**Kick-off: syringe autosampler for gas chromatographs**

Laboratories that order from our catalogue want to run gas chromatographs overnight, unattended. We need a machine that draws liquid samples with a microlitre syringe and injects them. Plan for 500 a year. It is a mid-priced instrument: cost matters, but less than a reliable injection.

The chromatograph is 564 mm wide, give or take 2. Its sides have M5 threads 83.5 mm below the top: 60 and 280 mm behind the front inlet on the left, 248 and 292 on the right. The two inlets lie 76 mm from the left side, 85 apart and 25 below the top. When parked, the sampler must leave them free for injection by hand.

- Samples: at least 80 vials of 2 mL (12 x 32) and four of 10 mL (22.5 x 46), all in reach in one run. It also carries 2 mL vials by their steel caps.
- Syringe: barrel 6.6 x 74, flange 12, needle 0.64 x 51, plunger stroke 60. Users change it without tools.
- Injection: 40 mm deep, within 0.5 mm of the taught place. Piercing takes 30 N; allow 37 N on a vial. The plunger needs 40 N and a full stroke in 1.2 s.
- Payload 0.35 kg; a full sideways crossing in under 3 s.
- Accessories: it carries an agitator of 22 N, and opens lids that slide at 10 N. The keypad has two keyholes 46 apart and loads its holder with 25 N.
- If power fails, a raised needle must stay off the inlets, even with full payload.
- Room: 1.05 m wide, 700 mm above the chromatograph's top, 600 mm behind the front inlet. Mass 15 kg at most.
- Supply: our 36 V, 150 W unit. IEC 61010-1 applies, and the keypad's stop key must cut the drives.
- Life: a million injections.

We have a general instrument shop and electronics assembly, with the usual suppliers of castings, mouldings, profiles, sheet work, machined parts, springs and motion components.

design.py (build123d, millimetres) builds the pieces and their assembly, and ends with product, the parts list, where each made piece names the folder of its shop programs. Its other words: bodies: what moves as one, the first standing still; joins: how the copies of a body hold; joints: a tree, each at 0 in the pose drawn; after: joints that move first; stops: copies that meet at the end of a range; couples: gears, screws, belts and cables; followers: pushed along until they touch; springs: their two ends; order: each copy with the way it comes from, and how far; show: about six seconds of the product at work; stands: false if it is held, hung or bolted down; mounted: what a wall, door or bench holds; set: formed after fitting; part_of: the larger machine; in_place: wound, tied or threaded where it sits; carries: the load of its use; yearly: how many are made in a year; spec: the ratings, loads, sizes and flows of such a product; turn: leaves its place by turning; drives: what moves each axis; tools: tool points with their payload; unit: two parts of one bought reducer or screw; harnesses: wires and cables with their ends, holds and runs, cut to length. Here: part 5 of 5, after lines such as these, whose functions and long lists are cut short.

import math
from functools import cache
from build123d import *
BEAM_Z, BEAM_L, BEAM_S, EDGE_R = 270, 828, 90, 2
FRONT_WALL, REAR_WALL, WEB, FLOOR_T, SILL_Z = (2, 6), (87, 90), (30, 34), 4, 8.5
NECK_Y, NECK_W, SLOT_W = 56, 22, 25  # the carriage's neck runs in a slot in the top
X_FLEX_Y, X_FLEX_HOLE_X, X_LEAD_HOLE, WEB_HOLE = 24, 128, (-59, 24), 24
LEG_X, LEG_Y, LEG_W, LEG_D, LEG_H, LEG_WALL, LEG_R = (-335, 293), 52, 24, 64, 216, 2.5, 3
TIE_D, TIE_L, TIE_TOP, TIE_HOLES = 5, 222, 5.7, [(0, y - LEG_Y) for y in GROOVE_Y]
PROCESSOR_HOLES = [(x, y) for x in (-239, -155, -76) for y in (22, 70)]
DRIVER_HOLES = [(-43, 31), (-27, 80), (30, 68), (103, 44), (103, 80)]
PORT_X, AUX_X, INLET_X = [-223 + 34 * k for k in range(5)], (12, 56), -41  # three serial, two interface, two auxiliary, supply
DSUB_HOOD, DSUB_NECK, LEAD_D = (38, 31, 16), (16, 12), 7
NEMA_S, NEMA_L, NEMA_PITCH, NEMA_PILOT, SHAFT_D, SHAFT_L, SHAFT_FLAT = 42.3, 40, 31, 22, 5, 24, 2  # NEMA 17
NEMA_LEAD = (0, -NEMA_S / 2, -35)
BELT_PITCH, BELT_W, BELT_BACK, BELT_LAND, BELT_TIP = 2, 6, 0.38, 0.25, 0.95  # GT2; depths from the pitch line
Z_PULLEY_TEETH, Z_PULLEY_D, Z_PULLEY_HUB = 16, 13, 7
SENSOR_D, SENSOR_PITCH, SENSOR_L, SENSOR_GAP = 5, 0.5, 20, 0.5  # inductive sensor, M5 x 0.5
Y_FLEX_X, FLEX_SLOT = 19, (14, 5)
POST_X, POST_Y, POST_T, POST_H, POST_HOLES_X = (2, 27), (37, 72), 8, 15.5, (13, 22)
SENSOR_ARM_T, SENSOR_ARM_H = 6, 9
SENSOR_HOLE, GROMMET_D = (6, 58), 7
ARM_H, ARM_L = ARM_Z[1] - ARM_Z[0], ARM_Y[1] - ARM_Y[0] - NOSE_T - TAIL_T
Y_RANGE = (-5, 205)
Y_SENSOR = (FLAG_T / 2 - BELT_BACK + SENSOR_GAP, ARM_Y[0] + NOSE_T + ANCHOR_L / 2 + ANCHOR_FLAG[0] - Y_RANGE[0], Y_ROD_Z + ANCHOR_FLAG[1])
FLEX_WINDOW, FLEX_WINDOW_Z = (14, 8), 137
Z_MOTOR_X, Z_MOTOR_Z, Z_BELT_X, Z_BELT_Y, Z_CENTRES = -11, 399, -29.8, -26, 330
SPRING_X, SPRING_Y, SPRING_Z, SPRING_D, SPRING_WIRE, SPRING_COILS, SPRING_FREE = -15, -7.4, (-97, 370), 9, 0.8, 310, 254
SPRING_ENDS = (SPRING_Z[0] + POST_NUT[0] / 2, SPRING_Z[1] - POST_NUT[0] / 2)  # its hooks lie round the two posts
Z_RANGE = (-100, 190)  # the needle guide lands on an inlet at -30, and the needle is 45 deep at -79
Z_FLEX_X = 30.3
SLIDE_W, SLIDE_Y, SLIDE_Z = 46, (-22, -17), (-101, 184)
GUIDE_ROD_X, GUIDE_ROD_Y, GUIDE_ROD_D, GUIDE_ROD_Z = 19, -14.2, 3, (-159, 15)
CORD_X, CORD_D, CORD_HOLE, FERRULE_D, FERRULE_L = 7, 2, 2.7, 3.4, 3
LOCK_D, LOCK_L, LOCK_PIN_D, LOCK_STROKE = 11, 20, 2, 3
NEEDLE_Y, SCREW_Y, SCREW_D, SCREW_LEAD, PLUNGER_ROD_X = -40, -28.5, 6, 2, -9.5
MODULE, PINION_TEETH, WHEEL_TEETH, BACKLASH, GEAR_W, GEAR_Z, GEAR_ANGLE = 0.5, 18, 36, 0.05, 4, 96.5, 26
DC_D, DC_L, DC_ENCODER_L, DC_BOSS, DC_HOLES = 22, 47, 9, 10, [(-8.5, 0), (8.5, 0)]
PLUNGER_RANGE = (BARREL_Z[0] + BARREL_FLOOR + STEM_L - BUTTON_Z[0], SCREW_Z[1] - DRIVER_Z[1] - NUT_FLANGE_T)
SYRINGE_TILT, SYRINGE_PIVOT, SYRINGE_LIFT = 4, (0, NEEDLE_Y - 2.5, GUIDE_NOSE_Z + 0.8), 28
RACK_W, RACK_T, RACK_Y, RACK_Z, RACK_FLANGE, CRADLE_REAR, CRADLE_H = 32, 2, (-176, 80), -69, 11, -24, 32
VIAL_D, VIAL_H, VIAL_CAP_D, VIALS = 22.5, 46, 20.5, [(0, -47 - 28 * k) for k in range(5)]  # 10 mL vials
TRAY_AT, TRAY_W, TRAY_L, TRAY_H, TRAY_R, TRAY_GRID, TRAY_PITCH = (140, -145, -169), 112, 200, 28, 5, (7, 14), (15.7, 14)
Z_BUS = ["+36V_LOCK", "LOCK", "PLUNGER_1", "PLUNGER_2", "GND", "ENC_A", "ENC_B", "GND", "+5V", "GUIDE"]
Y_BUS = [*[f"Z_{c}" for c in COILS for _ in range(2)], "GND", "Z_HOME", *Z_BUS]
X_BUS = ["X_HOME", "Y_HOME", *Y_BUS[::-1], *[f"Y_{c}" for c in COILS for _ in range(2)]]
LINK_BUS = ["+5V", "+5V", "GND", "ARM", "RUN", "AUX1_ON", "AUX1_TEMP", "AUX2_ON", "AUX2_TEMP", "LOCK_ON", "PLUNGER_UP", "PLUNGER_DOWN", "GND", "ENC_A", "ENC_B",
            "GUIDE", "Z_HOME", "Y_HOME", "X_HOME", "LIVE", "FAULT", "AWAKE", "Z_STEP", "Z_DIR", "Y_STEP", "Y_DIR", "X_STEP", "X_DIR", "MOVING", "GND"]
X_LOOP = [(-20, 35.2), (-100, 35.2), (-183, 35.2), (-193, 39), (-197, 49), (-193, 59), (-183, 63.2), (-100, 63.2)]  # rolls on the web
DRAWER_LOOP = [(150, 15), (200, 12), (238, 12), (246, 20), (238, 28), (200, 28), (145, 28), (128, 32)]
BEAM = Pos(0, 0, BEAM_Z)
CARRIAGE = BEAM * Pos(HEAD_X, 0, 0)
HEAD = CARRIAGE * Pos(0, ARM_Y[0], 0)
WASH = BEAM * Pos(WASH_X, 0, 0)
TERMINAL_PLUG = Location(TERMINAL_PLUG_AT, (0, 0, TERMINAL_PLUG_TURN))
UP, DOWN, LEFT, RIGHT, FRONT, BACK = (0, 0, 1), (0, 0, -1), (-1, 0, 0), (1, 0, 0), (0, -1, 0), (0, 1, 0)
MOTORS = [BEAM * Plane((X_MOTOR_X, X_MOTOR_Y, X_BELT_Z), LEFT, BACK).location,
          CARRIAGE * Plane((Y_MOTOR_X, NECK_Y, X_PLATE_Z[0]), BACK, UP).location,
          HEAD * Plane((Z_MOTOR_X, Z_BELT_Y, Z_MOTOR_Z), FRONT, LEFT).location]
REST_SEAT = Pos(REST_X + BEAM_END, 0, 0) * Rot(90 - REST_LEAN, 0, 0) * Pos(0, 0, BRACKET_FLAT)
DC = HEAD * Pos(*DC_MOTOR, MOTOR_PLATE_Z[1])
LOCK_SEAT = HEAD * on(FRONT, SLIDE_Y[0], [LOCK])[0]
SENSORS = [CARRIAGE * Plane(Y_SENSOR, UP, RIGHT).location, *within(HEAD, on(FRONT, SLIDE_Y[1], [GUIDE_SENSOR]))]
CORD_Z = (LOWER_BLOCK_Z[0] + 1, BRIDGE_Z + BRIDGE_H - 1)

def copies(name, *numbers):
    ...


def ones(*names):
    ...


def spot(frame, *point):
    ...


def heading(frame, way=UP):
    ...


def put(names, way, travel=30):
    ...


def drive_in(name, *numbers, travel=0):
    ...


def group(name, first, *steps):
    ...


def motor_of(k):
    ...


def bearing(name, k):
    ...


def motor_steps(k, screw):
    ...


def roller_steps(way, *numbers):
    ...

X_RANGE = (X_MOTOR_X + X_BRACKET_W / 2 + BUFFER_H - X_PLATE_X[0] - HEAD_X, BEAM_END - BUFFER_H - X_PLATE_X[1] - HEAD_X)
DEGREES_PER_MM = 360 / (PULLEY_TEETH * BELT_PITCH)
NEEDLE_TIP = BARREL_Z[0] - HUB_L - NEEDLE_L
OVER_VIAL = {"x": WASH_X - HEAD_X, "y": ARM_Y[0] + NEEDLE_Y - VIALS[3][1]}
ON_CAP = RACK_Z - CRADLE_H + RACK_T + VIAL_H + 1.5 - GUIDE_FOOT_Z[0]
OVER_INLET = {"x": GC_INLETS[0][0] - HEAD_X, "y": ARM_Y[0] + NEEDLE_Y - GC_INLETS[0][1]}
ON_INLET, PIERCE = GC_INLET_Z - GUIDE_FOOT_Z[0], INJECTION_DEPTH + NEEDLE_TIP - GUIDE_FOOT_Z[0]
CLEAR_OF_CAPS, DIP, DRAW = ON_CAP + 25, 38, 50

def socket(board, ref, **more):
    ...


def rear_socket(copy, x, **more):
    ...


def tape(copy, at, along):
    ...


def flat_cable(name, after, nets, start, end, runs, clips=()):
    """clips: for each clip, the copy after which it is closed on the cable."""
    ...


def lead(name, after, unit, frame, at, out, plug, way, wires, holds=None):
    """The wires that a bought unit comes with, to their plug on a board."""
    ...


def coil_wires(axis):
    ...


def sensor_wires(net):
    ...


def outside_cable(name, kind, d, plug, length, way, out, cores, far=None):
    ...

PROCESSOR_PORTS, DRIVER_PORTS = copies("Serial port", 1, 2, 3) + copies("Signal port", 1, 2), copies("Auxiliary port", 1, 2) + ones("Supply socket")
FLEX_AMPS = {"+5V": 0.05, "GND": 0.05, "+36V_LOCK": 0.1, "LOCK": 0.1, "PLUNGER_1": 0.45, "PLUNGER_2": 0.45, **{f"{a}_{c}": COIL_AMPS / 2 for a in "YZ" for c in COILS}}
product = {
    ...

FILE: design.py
    "stops": [{"joint": joint, "at": at, "between": between} for joint, ends, pairs in (
        ("x", X_RANGE, (["X carriage-1", "Buffer-1"], ["X carriage-1", "Buffer-2"])),
        ("y", Y_RANGE, (["Buffer-3", "Stop pin-1"], ["Buffer-4", "Stop pin-2"])),
        ("z", Z_RANGE, (["Runner-1", "Bumper-1"], ["Buffer-5", "Z motor bracket-1"])),
        ("plunger", PLUNGER_RANGE, (["Syringe plunger-1", "Syringe barrel-1"], ["Lead nut-1", "Screw block-2"])),
        ("needle guide", [0], (["Bridge pin-1", "Upper rod block-1"],)),
    ) for at, between in zip(ends, pairs)],
    "couples": [
        # A belt jaw ties each link to its belt, so a motor turns once in 40 mm, the Z motor in 32.
        {"follows": "x motor", "drive": "x", "ratio": DEGREES_PER_MM, "between": ["Pulley-1", "Belt jaw-1"], "belt": "X belt-1"},
        {"follows": "y motor", "drive": "y", "ratio": DEGREES_PER_MM, "between": ["Pulley-2", "Belt jaw-2"], "belt": "Y belt bight-1"},
        {"follows": "z motor", "drive": "z", "ratio": -360 / (Z_PULLEY_TEETH * BELT_PITCH), "between": ["Z pulley-1", "Belt jaw-4"], "belt": "Z belt-1"},
        {"follows": "x idler", "drive": "x motor", "between": ["Idler-1", "Pulley-1"], "belt": "X belt-1"},
        {"follows": "z idler", "drive": "z motor", "between": ["Idler-2", "Z pulley-1"], "belt": "Z belt-1"},
        {"follows": "lead screw", "drive": "plunger", "ratio": -360 / SCREW_LEAD, "between": ones("Lead screw", "Lead nut"), "unit": True},
        {"follows": "plunger motor", "drive": "lead screw", "ratio": -WHEEL_TEETH / PINION_TEETH, "between": ones("Pinion", "Gear wheel")},
    ],
    "followers": [{"joint": "upper guide", "between": ones("Upper needle guide", "Lower needle guide"), "toward": -1}],
    "springs": [
        {"copy": "Balance spring-1", "from": ["slide", spot(HEAD, SPRING_X, SPRING_Y, SPRING_ENDS[0])], "to": ["arm", spot(HEAD, SPRING_X, SPRING_Y, SPRING_ENDS[1])]},
        {"copy": "Return cord-1", "from": ["slide", spot(HEAD, CORD_X, GUIDE_ROD_Y, CORD_Z[0])], "to": ["lower guide", spot(HEAD, CORD_X, GUIDE_ROD_Y, CORD_Z[1])]},
    ],
    "drives": [
        # At 0.67 A rms a stepper holds 0.40 N m: 62 N at the X and Y belts, 78 N at the Z belt; two thirds of that at most are rated.
        # Z needs 41 N at the bottom of its stroke: 37 for needle and guide, and 10 for the spring, less the slide's 6.
        *[{"joint": axis, "by": motor_of(k), "rated": rated, "peak": peak, "speed": speed}
          for k, axis, rated, peak, speed in ((1, "x", 38, 62, 250), (2, "y", 38, 62, 250), (3, "z", 52, 78, 127))],
        # 28 N mm x 2 x 0.95, less 5 for the nut's and bearings' preload, leave 48 N mm. At a friction of 0.2 the thread takes 0.86 N mm for each N,
        # and the cocked carriage 29% more: 43 N, and 47 at the driver's limit (55 and 60 N at 0.15). 60 mm/s is 3600 rpm.
        {"joint": "plunger", "by": ones("Plunger motor", "Plunger rotor"), "rated": 40, "peak": 44, "speed": 60},
        {"joint": "guide lock", "by": ones("Lock solenoid", "Lock pin"), "rated": 0.5, "peak": 2, "speed": 100},
    ],
    "tools": [{"on": "Syringe holder-1", "at": spot(HEAD, 0, NEEDLE_Y, NEEDLE_TIP), "payload_kg": 0.35}],

    # Supply: 36 V, 4 A from the separate power unit, by the latching inlet (two contacts a pole) and the fuse of the motor board. +5V, 0.5 A: its converter.
    # +36V_RUN, 4 A: the drives' rail. The terminal's stop key opens RUN, which clears a latch: the rail goes off, and a resistor across it brakes the motors,
    # as it does when the supply fails. It stays off until RUN is closed and the processor, told by the operator, pulses ARM; it reads RUN and the rail (LIVE), and homes anew.
    # X, Y and Z steppers, 0.94 A peak and 0.47 A at rest: a DRV8825 each; X by its own lead, Y by the X flat cable, Z by the X and Y flat cables.
    # A flat cable's 0.5 A contact takes half of that: 0.47 A peak, 0.33 A rms, 0.24 A at rest.
    # Auxiliary ports, 2 A each: a 24 milliohm MOSFET and a 2.5 A fuse of their own, on +36V_RUN. They are pulsed in turn, and a transistor holds the second off while the first is on.
    # At the most: one port 2 A, three steppers 0.9, plunger 0.5, lock 0.1, logic 0.1: 3.6 A or 130 W, for the second that a move takes; 2.4 A at rest.
    # Plunger motor, 0.5 A: DRV8871. Guide lock, 0.1 A: MOSFET, on +36V_LOCK behind a 0.5 A fuse. Both by the X, Y and Z flat cables.
    # Plunger encoder, guide sensor and the three reference sensors: the same flat cables and the link, to inputs of the processor, each with 4k7 and a capacitor (10 nF; 1 nF for the encoder).
    "harnesses": [
        flat_cable("Link", "Bay board screw-11", LINK_BUS, socket("Motor", "J2", keyed="too short to reach another socket"), socket("Processor", "J1"), [["start", 19.5, "end"]]),
        # The X flat cable and the X motor's lead lie in slack loops on the drawer, which comes right out with both plugged in.
        flat_cable("X flat cable", "Idler nut-1", X_BUS, socket("Motor", "J3"), socket("Carriage", "J1", after="X cable clip-3"),
                   [["start", 292, *[spot(BEAM, x, X_FLEX_Y, z) for x, z in DRAWER_LOOP], "clip 1", 64.2, "clip 2",
                     410, *[spot(BEAM, x, X_FLEX_Y, z) for x, z in X_LOOP], "clip 3", 7.5, "end"]], ["Idler nut-1", "Idler nut-1", "X cable clip-3"]),
        # The Y flat cable is plugged to the carriage board on the bench; the Y carriage is threaded over it, and each clip is closed while it lies open.
        flat_cable("Y flat cable", "Grommet-1", Y_BUS, socket("Carriage", "J2", after="Carriage board screw-2"), socket("Head", "J1", after="Head screw-3"),
                   [["start", 63.5, spot(CARRIAGE, Y_FLEX_X, NECK_Y, 75), spot(CARRIAGE, Y_FLEX_X, NECK_Y, 100), "clip 1", 175, spot(CARRIAGE, Y_FLEX_X, 170, 113),
                     spot(CARRIAGE, Y_FLEX_X, 196, 126), "clip 2", 146.1, "clip 3", 47, spot(HEAD, Y_FLEX_X, -3, FLEX_WINDOW_Z + 2), "clip 4", 90.05, "clip 5", 31.5, "end"]],
                   ["Grommet-1", "Arm cover-1", "Arm cover-1", "Head screw-3", "Head screw-3"]),
        flat_cable("Z flat cable", "Head board screw-2", Z_BUS, socket("Head", "J2"), socket("Slide", "J1"),
                   [["start", 98.5, "clip 1", 230, spot(HEAD, Z_FLEX_X, -6, 82), spot(HEAD, Z_FLEX_X, -16, 63), "clip 2", 11.4, "end"]], ["Head board screw-2"] * 2),
        lead("X motor", "Idler nut-1", "Stepper-1", MOTORS[0] * Rot(0, 0, -90), NEMA_LEAD, FRONT, socket("Motor", "J4"),
             [50, spot(BEAM, -346, 12, 45), "tape 1", 115.2, "tape 2", 115.2, "tape 3", 170,
              *[spot(BEAM, *p) for p in ((-62, 17, 37), (-56, 26, 32), (-66, 33, 26), (-100, 34, 25), (-110, 26, 24), (-100, 19, 23), (-70, 19, 21))]], coil_wires("X"),
             {f"tape {k}": tape("Beam-1", spot(BEAM, x, 10, WEB[1] + 1.3), RIGHT) for k, x in enumerate((-325, -210, -95), 1)}),
        lead("Y motor", "Carriage board screw-2", "Stepper-2", MOTORS[1], NEMA_LEAD, FRONT, socket("Carriage", "J3"), [55, spot(CARRIAGE, 20, 42, 46)], coil_wires("Y")),
        lead("Z motor", "Head board screw-2", "Z stepper-1", MOTORS[2] * Rot(0, 0, 90), NEMA_LEAD, FRONT, socket("Head", "J3"),
             [33, spot(HEAD, 29, -50, Z_MOTOR_Z), "tape 1", 75, spot(HEAD, 31, -15, 385)], coil_wires("Z"),
             {"tape 1": tape("Z stepper-1", spot(HEAD, Z_MOTOR_X + NEMA_L + 1.3, -33, Z_MOTOR_Z), BACK)}),
        lead("Y sensor", "@Y sensor", "Proximity sensor-1", SENSORS[0], (0, 0, SENSOR_L), UP, socket("Carriage", "J4"),
             [29.5, spot(CARRIAGE, 25, 25, 123), spot(CARRIAGE, 17, 29, 123), "tape 1", 124, spot(CARRIAGE, 8, 54, 115), spot(CARRIAGE, *SENSOR_HOLE, 98), spot(CARRIAGE, *SENSOR_HOLE, 70), spot(CARRIAGE, 20, 56, 48)],
             sensor_wires("Y_HOME"), {"tape 1": tape("Sensor post-1", spot(CARRIAGE, POST_X[0] + SENSOR_ARM_T + 0.9, POST_Y[0], Y_SENSOR[2]), BACK)}),
        lead("Guide sensor", "Motor plate screw-2", "Proximity sensor-2", SENSORS[1], (0, 0, SENSOR_L), UP, socket("Slide", "J3"),
             [73.5, spot(HEAD, 25, -41, 16.5), "tape 1", 63.2, "tape 2", 65, spot(HEAD, 27, -36, 160)], sensor_wires("GUIDE"),
             {f"tape {k}": tape("Slide-1", spot(HEAD, 22, SLIDE_Y[0] - 0.9, z), UP) for k, z in enumerate((62, 125), 1)}),
        lead("Guide lock", "Motor plate screw-2", "Lock solenoid-1", LOCK_SEAT, (0, 0, LOCK_L), UP, socket("Slide", "J4"),
             [61, spot(HEAD, 19, -45, 40), "tape 1", 40.2, "tape 2", 72, spot(HEAD, 22, -34, 160)], [("+36V_LOCK", "AWG30 black", 0.1), ("LOCK", "AWG30 grey", 0.1)],
             {f"tape {k}": tape("Slide-1", spot(HEAD, 19.6, SLIDE_Y[0] - 0.9, z), UP) for k, z in enumerate((74, 114), 1)}),
        lead("Plunger motor", "Motor plate screw-2", "Plunger motor-1", DC, (0, 0, DC_L + DC_ENCODER_L), UP, socket("Slide", "J2"), [24],
             [(net, f"AWG30 {colour}", FLEX_AMPS.get(net, 0.01)) for net, colour in
              zip(("PLUNGER_1", "PLUNGER_2", "GND", "+5V", "ENC_A", "ENC_B"), ("red", "white", "black", "blue", "green", "yellow"))]),
        outside_cable("Terminal lead", "5x0.25 screened serial cable", LEAD_D, rear_socket("Serial port-2", PORT_X[1], keyed="its plug has sockets"), 570,
                      [(-222, 166, 1), (-222, 165, -45), (-202, 165, -89), (-154, 165, -137), (-75, 165, -179), (-3, 165, -194), (54, 165, -183), (90, 175, -166),
                       (117, 205, -149), (118, 236, -143), (92, 258, -141), (55, 280, -140), spot(TERMINAL_PLUG, -DSUB_NECK[0], 0, 0)], heading(TERMINAL_PLUG, RIGHT),
                      [("TERMINAL_RXD", 2, "white", 0.01), ("TERMINAL_TXD", 3, "brown", 0.01), ("+5V", 4, "yellow", 0.15), ("GND", 5, "green", 0.15), ("RUN", 9, "grey", 0.01)], "Terminal plug-1"),
        outside_cable("Interface lead", "4x0.25 screened cable", LEAD_D, rear_socket("Signal port-2", PORT_X[4], keyed="its plug has 9 pins, and fits only the two interfaces, which are wired alike"), 320,
                      [(-61, 172, 3), (-37, 182, -39), (-21, 182, -100), (-30, 182, -126), (-57, 182, -142), (-98, 182, -151), (-135, 182, -146)], (1, 0, -0.2),
                      [("READY_2_IN", 1, "white", 0.01), ("GND", 2, "brown", 0.01), ("START_2_C", 4, "green", 0.01), ("START_2_E", 5, "yellow", 0.01)]),
        outside_cable("Supply lead", "4x0.5 cable", LEAD_D, socket("Motor", "J1"), 245,
                      [(-50, 136, 0), (-62, 136, -47), (-91, 136, -88), (-128, 136, -114), (-158, 136, -135)], (0.8, 0, 0.6),
                      [("+36V_IN", 1, "red", 2), ("+36V_IN", 2, "orange", 2), ("GND", 3, "black", 2), ("GND", 4, "blue", 2)]),
    ],
    "order": [
        {"put": ["Beam-1"]},
        put(copies("X guide rod", 1, 2), RIGHT, BEAM_L),
        put(copies("X cable clip", 1, 2), UP, 70),
        group("X motor", ["X motor bracket-1"], *motor_steps(1, "X motor screw"), put(["Buffer-1"], RIGHT)),
        group("processor", ["Processor board-1"], put(PROCESSOR_PORTS, UP)), group("drivers", ["Motor board-1"], put(DRIVER_PORTS, UP)),
        group("electronics", ["Rear panel-1"], put(copies("Standoff", *range(1, len(PROCESSOR_HOLES + DRIVER_HOLES) + 1)), DOWN),
              *[{"put": [board], "path": [[0, -8, 0], [0, 0, 40]]} for board in ("@processor", "@drivers")], drive_in("Bay board screw")),
        group("X carriage", ["X carriage-1"], *roller_steps(DOWN, 1, 2, 3, 4), put(copies("Stud lock screw", 1, 2), UP),
              *motor_steps(2, "Y motor screw"), put(copies("Neck dowel", 1, 2), UP),
              put(["Belt post-1"], DOWN, 50), drive_in("Belt post screw"), put(copies("Board pillar", 1, 2), DOWN, 50),
              put(["Carriage board-1"], DOWN, 50), drive_in("Carriage board screw"), put(["X cable clip-3"], DOWN), put(["Cable skid-1"], LEFT, 40), drive_in("Skid screw"),
              {"put": ["X belt-1"], "in_place": "threaded"}, {"put": ["Belt jaw-1"], "path": [[0, 0, -2], [0, -16, 0], [0, 0, -30]]}, drive_in("Jaw screw", 1, 2)),
        put(["@X carriage"], RIGHT, BEAM_L),  # then the eccentric studs are set and locked
        {"put": ["@X motor"], "path": [[0, -7.5, 0], [-60, 0, 0]]},  # the belt is drawn out of the beam's end and laid over the pulley first
        group("X bearing", ["X bearing cap-1"], put(bearing("Shaft", 1), FRONT)), put(["@X bearing"], BACK), drive_in("X bracket screw"),
        group("X idler", ["Idler stud-1"], put(["Idler-1"], FRONT), put(["Idler clip-1"], LEFT)),
        {"put": ["@X idler"], "path": [[0, -10, 0], [40, 0, 0]]}, put(["Idler washer-1"], BACK), put(["Idler nut-1"], BACK),
        put(["@electronics"], BACK, 100), drive_in("Panel screw"),  # its two cables are plugged before it goes in
        put(["Wash claw-1", "Slot nut-5"], RIGHT, 300), put(copies("Slot nut", 3, 4), RIGHT, 130), put(copies("Slot nut", 1, 2), LEFT, 90),
        *[step for k, foot in ((1, "Left foot-1"), (2, "Right foot-1")) for step in (
            group(f"leg {k}", [f"Leg-{k}"], put([f"Leg clamp-{k}"], UP), drive_in("Leg clamp screw", 2 * k - 1, 2 * k)),
            put(copies("Tie rod", 2 * k - 1, 2 * k), DOWN), put([f"@leg {k}"], DOWN, TIE_L),
            put([foot], DOWN), drive_in("Foot screw", 2 * k - 1, 2 * k), put(copies("Sleeve nut", 2 * k - 1, 2 * k), DOWN), drive_in("Mounting screw", 2 * k - 1, 2 * k))],
        group("Y carriage", ["Y carriage-1"], put(copies("Stop pin", 1, 2), UP), *roller_steps(UP, 6, 8), put(ones("Sensor post", "Cable post"), UP), drive_in("Post screw"),
              put(copies("Y idler spacer", 1, 2), UP), put(copies("Y idler bearing", 1, 2), UP), put(copies("Y idler bearing", 3, 4), UP), drive_in("Y idler screw"),
              put(["Y cable clip-1"], UP)),
        put(["@Y carriage"], UP), drive_in("Neck screw"), put(["Grommet-1"], UP),
        {"put": ones("Y belt", "Y belt bight"), "in_place": "threaded"},
        group("Y bearing", ["Y bearing bridge-1"], put(bearing("Shaft", 2), DOWN)), put(["@Y bearing"], UP), drive_in("Y bridge screw"),
        put(copies("Belt anchor", 1, 2), UP), put(["Buffer-3"], UP), put(["Buffer-4"], FRONT), {"put": ["Sensor flag-1"], "path": [[1.2, 0, 0], [0, 0, 30]]},
        {"put": copies("Belt jaw", 2, 3), "path": [[3, 0, 0], [0, -8, 0], [0, 0, 30]]}, drive_in("Jaw screw", 3, 4, 5, 6), *roller_steps(UP, 5, 7),
        group("Y sensor", ["Proximity sensor-1"], put(["Sensor nut-1"], LEFT)), put(["@Y sensor"], RIGHT),  # its lead is plugged through the beam's open right end
        put(["Beam cover-1"], FRONT, 60),
        put(["Left end cap-1"], LEFT), drive_in("End cap screw", 1, 2, 3, 4),
        group("right cap", ["Right end cap-1"], put(["Buffer-2", "Home magnet-1"], LEFT)),
        put(["@right cap"], RIGHT), drive_in("End cap screw", 5, 6, 7, 8),
        group("arm", ["Arm profile-1"], put(copies("Y guide rod", 1, 2), BACK, ARM_L + 10), put(copies("Y cable clip", 2, 3), DOWN, 60)),
        put(["@arm"], BACK, ARM_L + 10), put(["Arm cover-1"], BACK, ARM_L + 10), drive_in("Arm cover screw"),  # the eccentric bushes are set before the cover goes on
        put(["Nose plate-1"], FRONT), drive_in("Nose screw"), drive_in("Front anchor screw"),
        put(["Tail plate-1"], BACK), drive_in("Tail screw"), put(copies("Anchor nut", 1, 2), DOWN, 40), drive_in("Rear anchor screw"),
        group("lower bearing", ["Screw block-1"], put(bearing("Screw", 1), UP)),
        group("upper bearing", ["Screw block-2"], put(bearing("Screw", 2), DOWN), put(bearing("Screw", 3), UP)),
        group("plunger screw", ["Plunger carriage-1"], put(["Plunger bushing-1", "Rod bush-5"], DOWN), put(["Rod bush-6"], UP),
              put(ones("Lead screw", "Lead nut"), UP, 70), put(["Plunger guide rod-1"], UP, 70),
              put(["@lower bearing"], DOWN), put(["@upper bearing"], UP), put(["Gear wheel-1"], UP), put(["Preload nut-1"], UP), drive_in("Gear screw", 1)),
        group("plunger motor", ["Motor plate-1"], put(ones("Plunger motor", "Plunger rotor"), UP), drive_in("Plunger motor screw"), put(["Pinion-1"], DOWN), drive_in("Gear screw", 2)),
        group("holder", ["Syringe holder-1"], put(copies("Holder magnet", 3, 4), BACK), put(["Flange clamp-1"], UP), put(["Clamp screw-1"], UP)),
        group("latch", ["Syringe latch-1"], put(["Latch pad-1"], BACK)),
        *[group(f"{name.lower()} block", ones(f"{name} rod block"), put(copies("Rod bush", 2 * k - 1, 2 * k) + copies("Thin rod bush", k), DOWN)) for k, name in ((1, "Lower"), (2, "Upper"))],
        group("bridge", ["Rod bridge-1"], put(["Bridge pin-1"], DOWN), put(["Guide flag-1"], FRONT)),
        group("upper guide", ["Upper needle guide-1"], put(["Upper guide rod-1"], UP)),
        group("lower guide", ["Lower needle guide-1"], put(copies("Needle guide rod", 1, 2), UP), put(copies("Vial magnet", 1, 2), DOWN), put(["Lid pusher-1"], UP), drive_in("Pusher screw")),
        group("slide", ["Slide-1"], put(copies("Holder magnet", 1, 2) + copies("Holder pin", 1, 2), FRONT), put(["Home magnet-2"], BACK),
              put(copies("Runner", 1, 2), BACK), drive_in("Runner screw"),
              put(["@lower block"], BACK), put(["@upper block"], BACK), drive_in("Rod block screw"),
              put(["Proximity sensor-2"], FRONT), put(["Sensor nut-2"], FRONT), put(ones("Lock solenoid", "Lock pin"), FRONT),
              put(["@plunger screw"], FRONT, 40), drive_in("Screw block screw"),
              put(copies("Slide board spacer", 1, 2), FRONT), put(["Slide board-1"], FRONT), drive_in("Slide board screw"), put(["Z cable clip-2"], FRONT),
              put(["Rod collar-1"], BACK), put(["@upper guide"], DOWN, 80), put(["@bridge"], BACK), put(["@lower guide"], DOWN, 180),
              drive_in("Bridge screw", 1), drive_in("Bridge screw", 2),
              {"put": ["Return cord-1"], "in_place": "threaded"},  # its second ferrule is crimped on afterwards
              put(["@holder"], FRONT, 40),
              {"put": ones("Syringe barrel", "Syringe needle", "Syringe plunger"), "turn": {"at": spot(HEAD, *SYRINGE_PIVOT), "axis": RIGHT, "angle": SYRINGE_TILT},
               "path": [spot(Rot(SYRINGE_TILT, 0, 0), 0, 0, SYRINGE_LIFT), [0, -40, 0]]},
              put(["@latch"], FRONT), put(["Latch screw-1"], FRONT), put(["Plunger thumb screw-1"], UP, 22),
              put(["@plunger motor"], FRONT, 40), drive_in("Motor plate screw"),
              put(["Drive cover-1"], FRONT), drive_in("Drive cover screw", 1), drive_in("Drive cover screw", 2),
              put(["Cap bracket-1"], UP), drive_in("Cap bracket screw"), put(["Slide cap-1"], FRONT), drive_in("Slide cap screw"), put(["Buffer-5"], UP)),
        group("Z idler", ["Idler fork-1"], {"put": ["Z belt-1"], "in_place": "threaded"}, put(["Idler-2"], FRONT), put(["Idler pin-1"], LEFT)),
        group("Z motor", ["Z motor bracket-1"], *motor_steps(3, "Z motor screw")),
        group("head", ["Spine-1"], put(["Rail-1"], FRONT), drive_in("Rail screw"), put(["Bumper-1"], FRONT), drive_in("Bumper screw"),
              put(["Y cable clip-4", "Y cable clip-5", "Z cable clip-1"], FRONT), put(["@Z idler"], FRONT), drive_in("Fork screw"),
              put(["@slide"], UP, 600), put(["Balance spring-1"], UP, 540), put(["@Z motor"], FRONT, 60), drive_in("Z bracket screw"),
              {"put": ["Belt jaw-4"], "path": [[0, -3, 0], [-30, 0, 0]]}, drive_in("Jaw screw", 7, 8),
              group("upper post", ones("Upper spring post"), put(["Post nut-1"], BACK)), put(["@upper post"], FRONT, 20),
              group("lower post", ones("Lower spring post"), put(["Post nut-2"], FRONT)), put(["@lower post"], BACK),
              put(copies("Head board spacer", 1, 2), FRONT), put(["Head board-1"], FRONT), drive_in("Head board screw")),
        put(["@head"], FRONT, 60), drive_in("Head screw", 2, 3),
        {"put": ["Head screw-1"], "path": [[0, -12.2, 0], [-30, 0, 0]]},  # from the side, behind the belt; its key passes between belt and slide
        put(["Cover pad-1"], LEFT), put(["Cover pad-2"], RIGHT), put(["Head cover-1"], UP, 450), put(["Top cap-1"], UP), drive_in("Top cap screw"),
        put(["Wash clamp-1"], DOWN), drive_in("Claw screw"), drive_in("Groove screw"),
        group("wash rack", ["Wash rack-1"], put(["Wash cradle-1"], DOWN), put(["Wash hanger-1"], UP), put(["Rack bar-1"], DOWN), drive_in("Rack screw")),
        put(["@wash rack"], DOWN), drive_in("Hanger screw"),
        put(copies("Vial", 1, 2, 3, 4, 5), UP, 40), put(copies("Vial cap", 1, 2, 3, 4, 5), UP),
        group("bracket", ["Terminal rest-1"], put(copies("Terminal stud", 1, 2), heading(REST_SEAT)), put(["Terminal rod-1"], heading(REST_SEAT, DOWN)), drive_in("Rest screw")),
        put(["@bracket"], DOWN), put(["Bracket knob-1"], DOWN),
        put(["Tray shelf-1"], FRONT), put(["Shelf clamp-1"], BACK, LEG_D + 10), drive_in("Shelf screw"),
        {"put": ["Tray-1"], "path": [[0, 0, 10], [0, -TRAY_L, 0]]},
        put(["Terminal plug-1"], UP),
    ],
    "show": [  # draw from a vial, set the needle guide down on the front inlet, pierce its septum, inject and withdraw
        {"move": {"z": CLEAR_OF_CAPS, "plunger": PLUNGER_RANGE[0]}, "seconds": 1.1},
        {"move": OVER_VIAL, "seconds": 1.2},
        {"move": {"z": ON_CAP}, "seconds": 0.25},
        {"move": {"z": ON_CAP - DIP, "needle guide": DIP}, "seconds": 0.35},
        {"move": {"plunger": PLUNGER_RANGE[0] + DRAW}, "seconds": 0.9},
        {"move": {"z": ON_CAP, "needle guide": 0}, "seconds": 0.35},
        {"move": {"z": CLEAR_OF_CAPS}, "seconds": 0.25},
        {"move": OVER_INLET, "seconds": 2},
        {"move": {"z": ON_INLET}, "seconds": 1.4},
        {"move": {"z": ON_INLET - PIERCE, "needle guide": PIERCE}, "seconds": 0.4},
        {"move": {"plunger": PLUNGER_RANGE[0]}, "seconds": 0.9},
        {"move": {"z": ON_INLET, "needle guide": 0}, "seconds": 0.4},
    ],
    "carries": [{"on": ["Beam-1"], "newtons": 22}, {"on": ["Terminal rest-1"], "newtons": 25}],  # an agitator; the terminal, with a finger on its keys
    "spec": {
        "grams": 11700,
        "volts": 36, "watts": 150,
        "loads": [{"on": "Wash cradle-1", "newtons": 37, "way": DOWN, "at": spot(WASH, VIAL_D / 2, VIALS[-1][1], RACK_Z - CRADLE_H + RACK_T)},  # needle and guide on the last vial
                  {"joint": "z", "newtons": 30}, {"joint": "plunger", "newtons": 40}],
    },
}
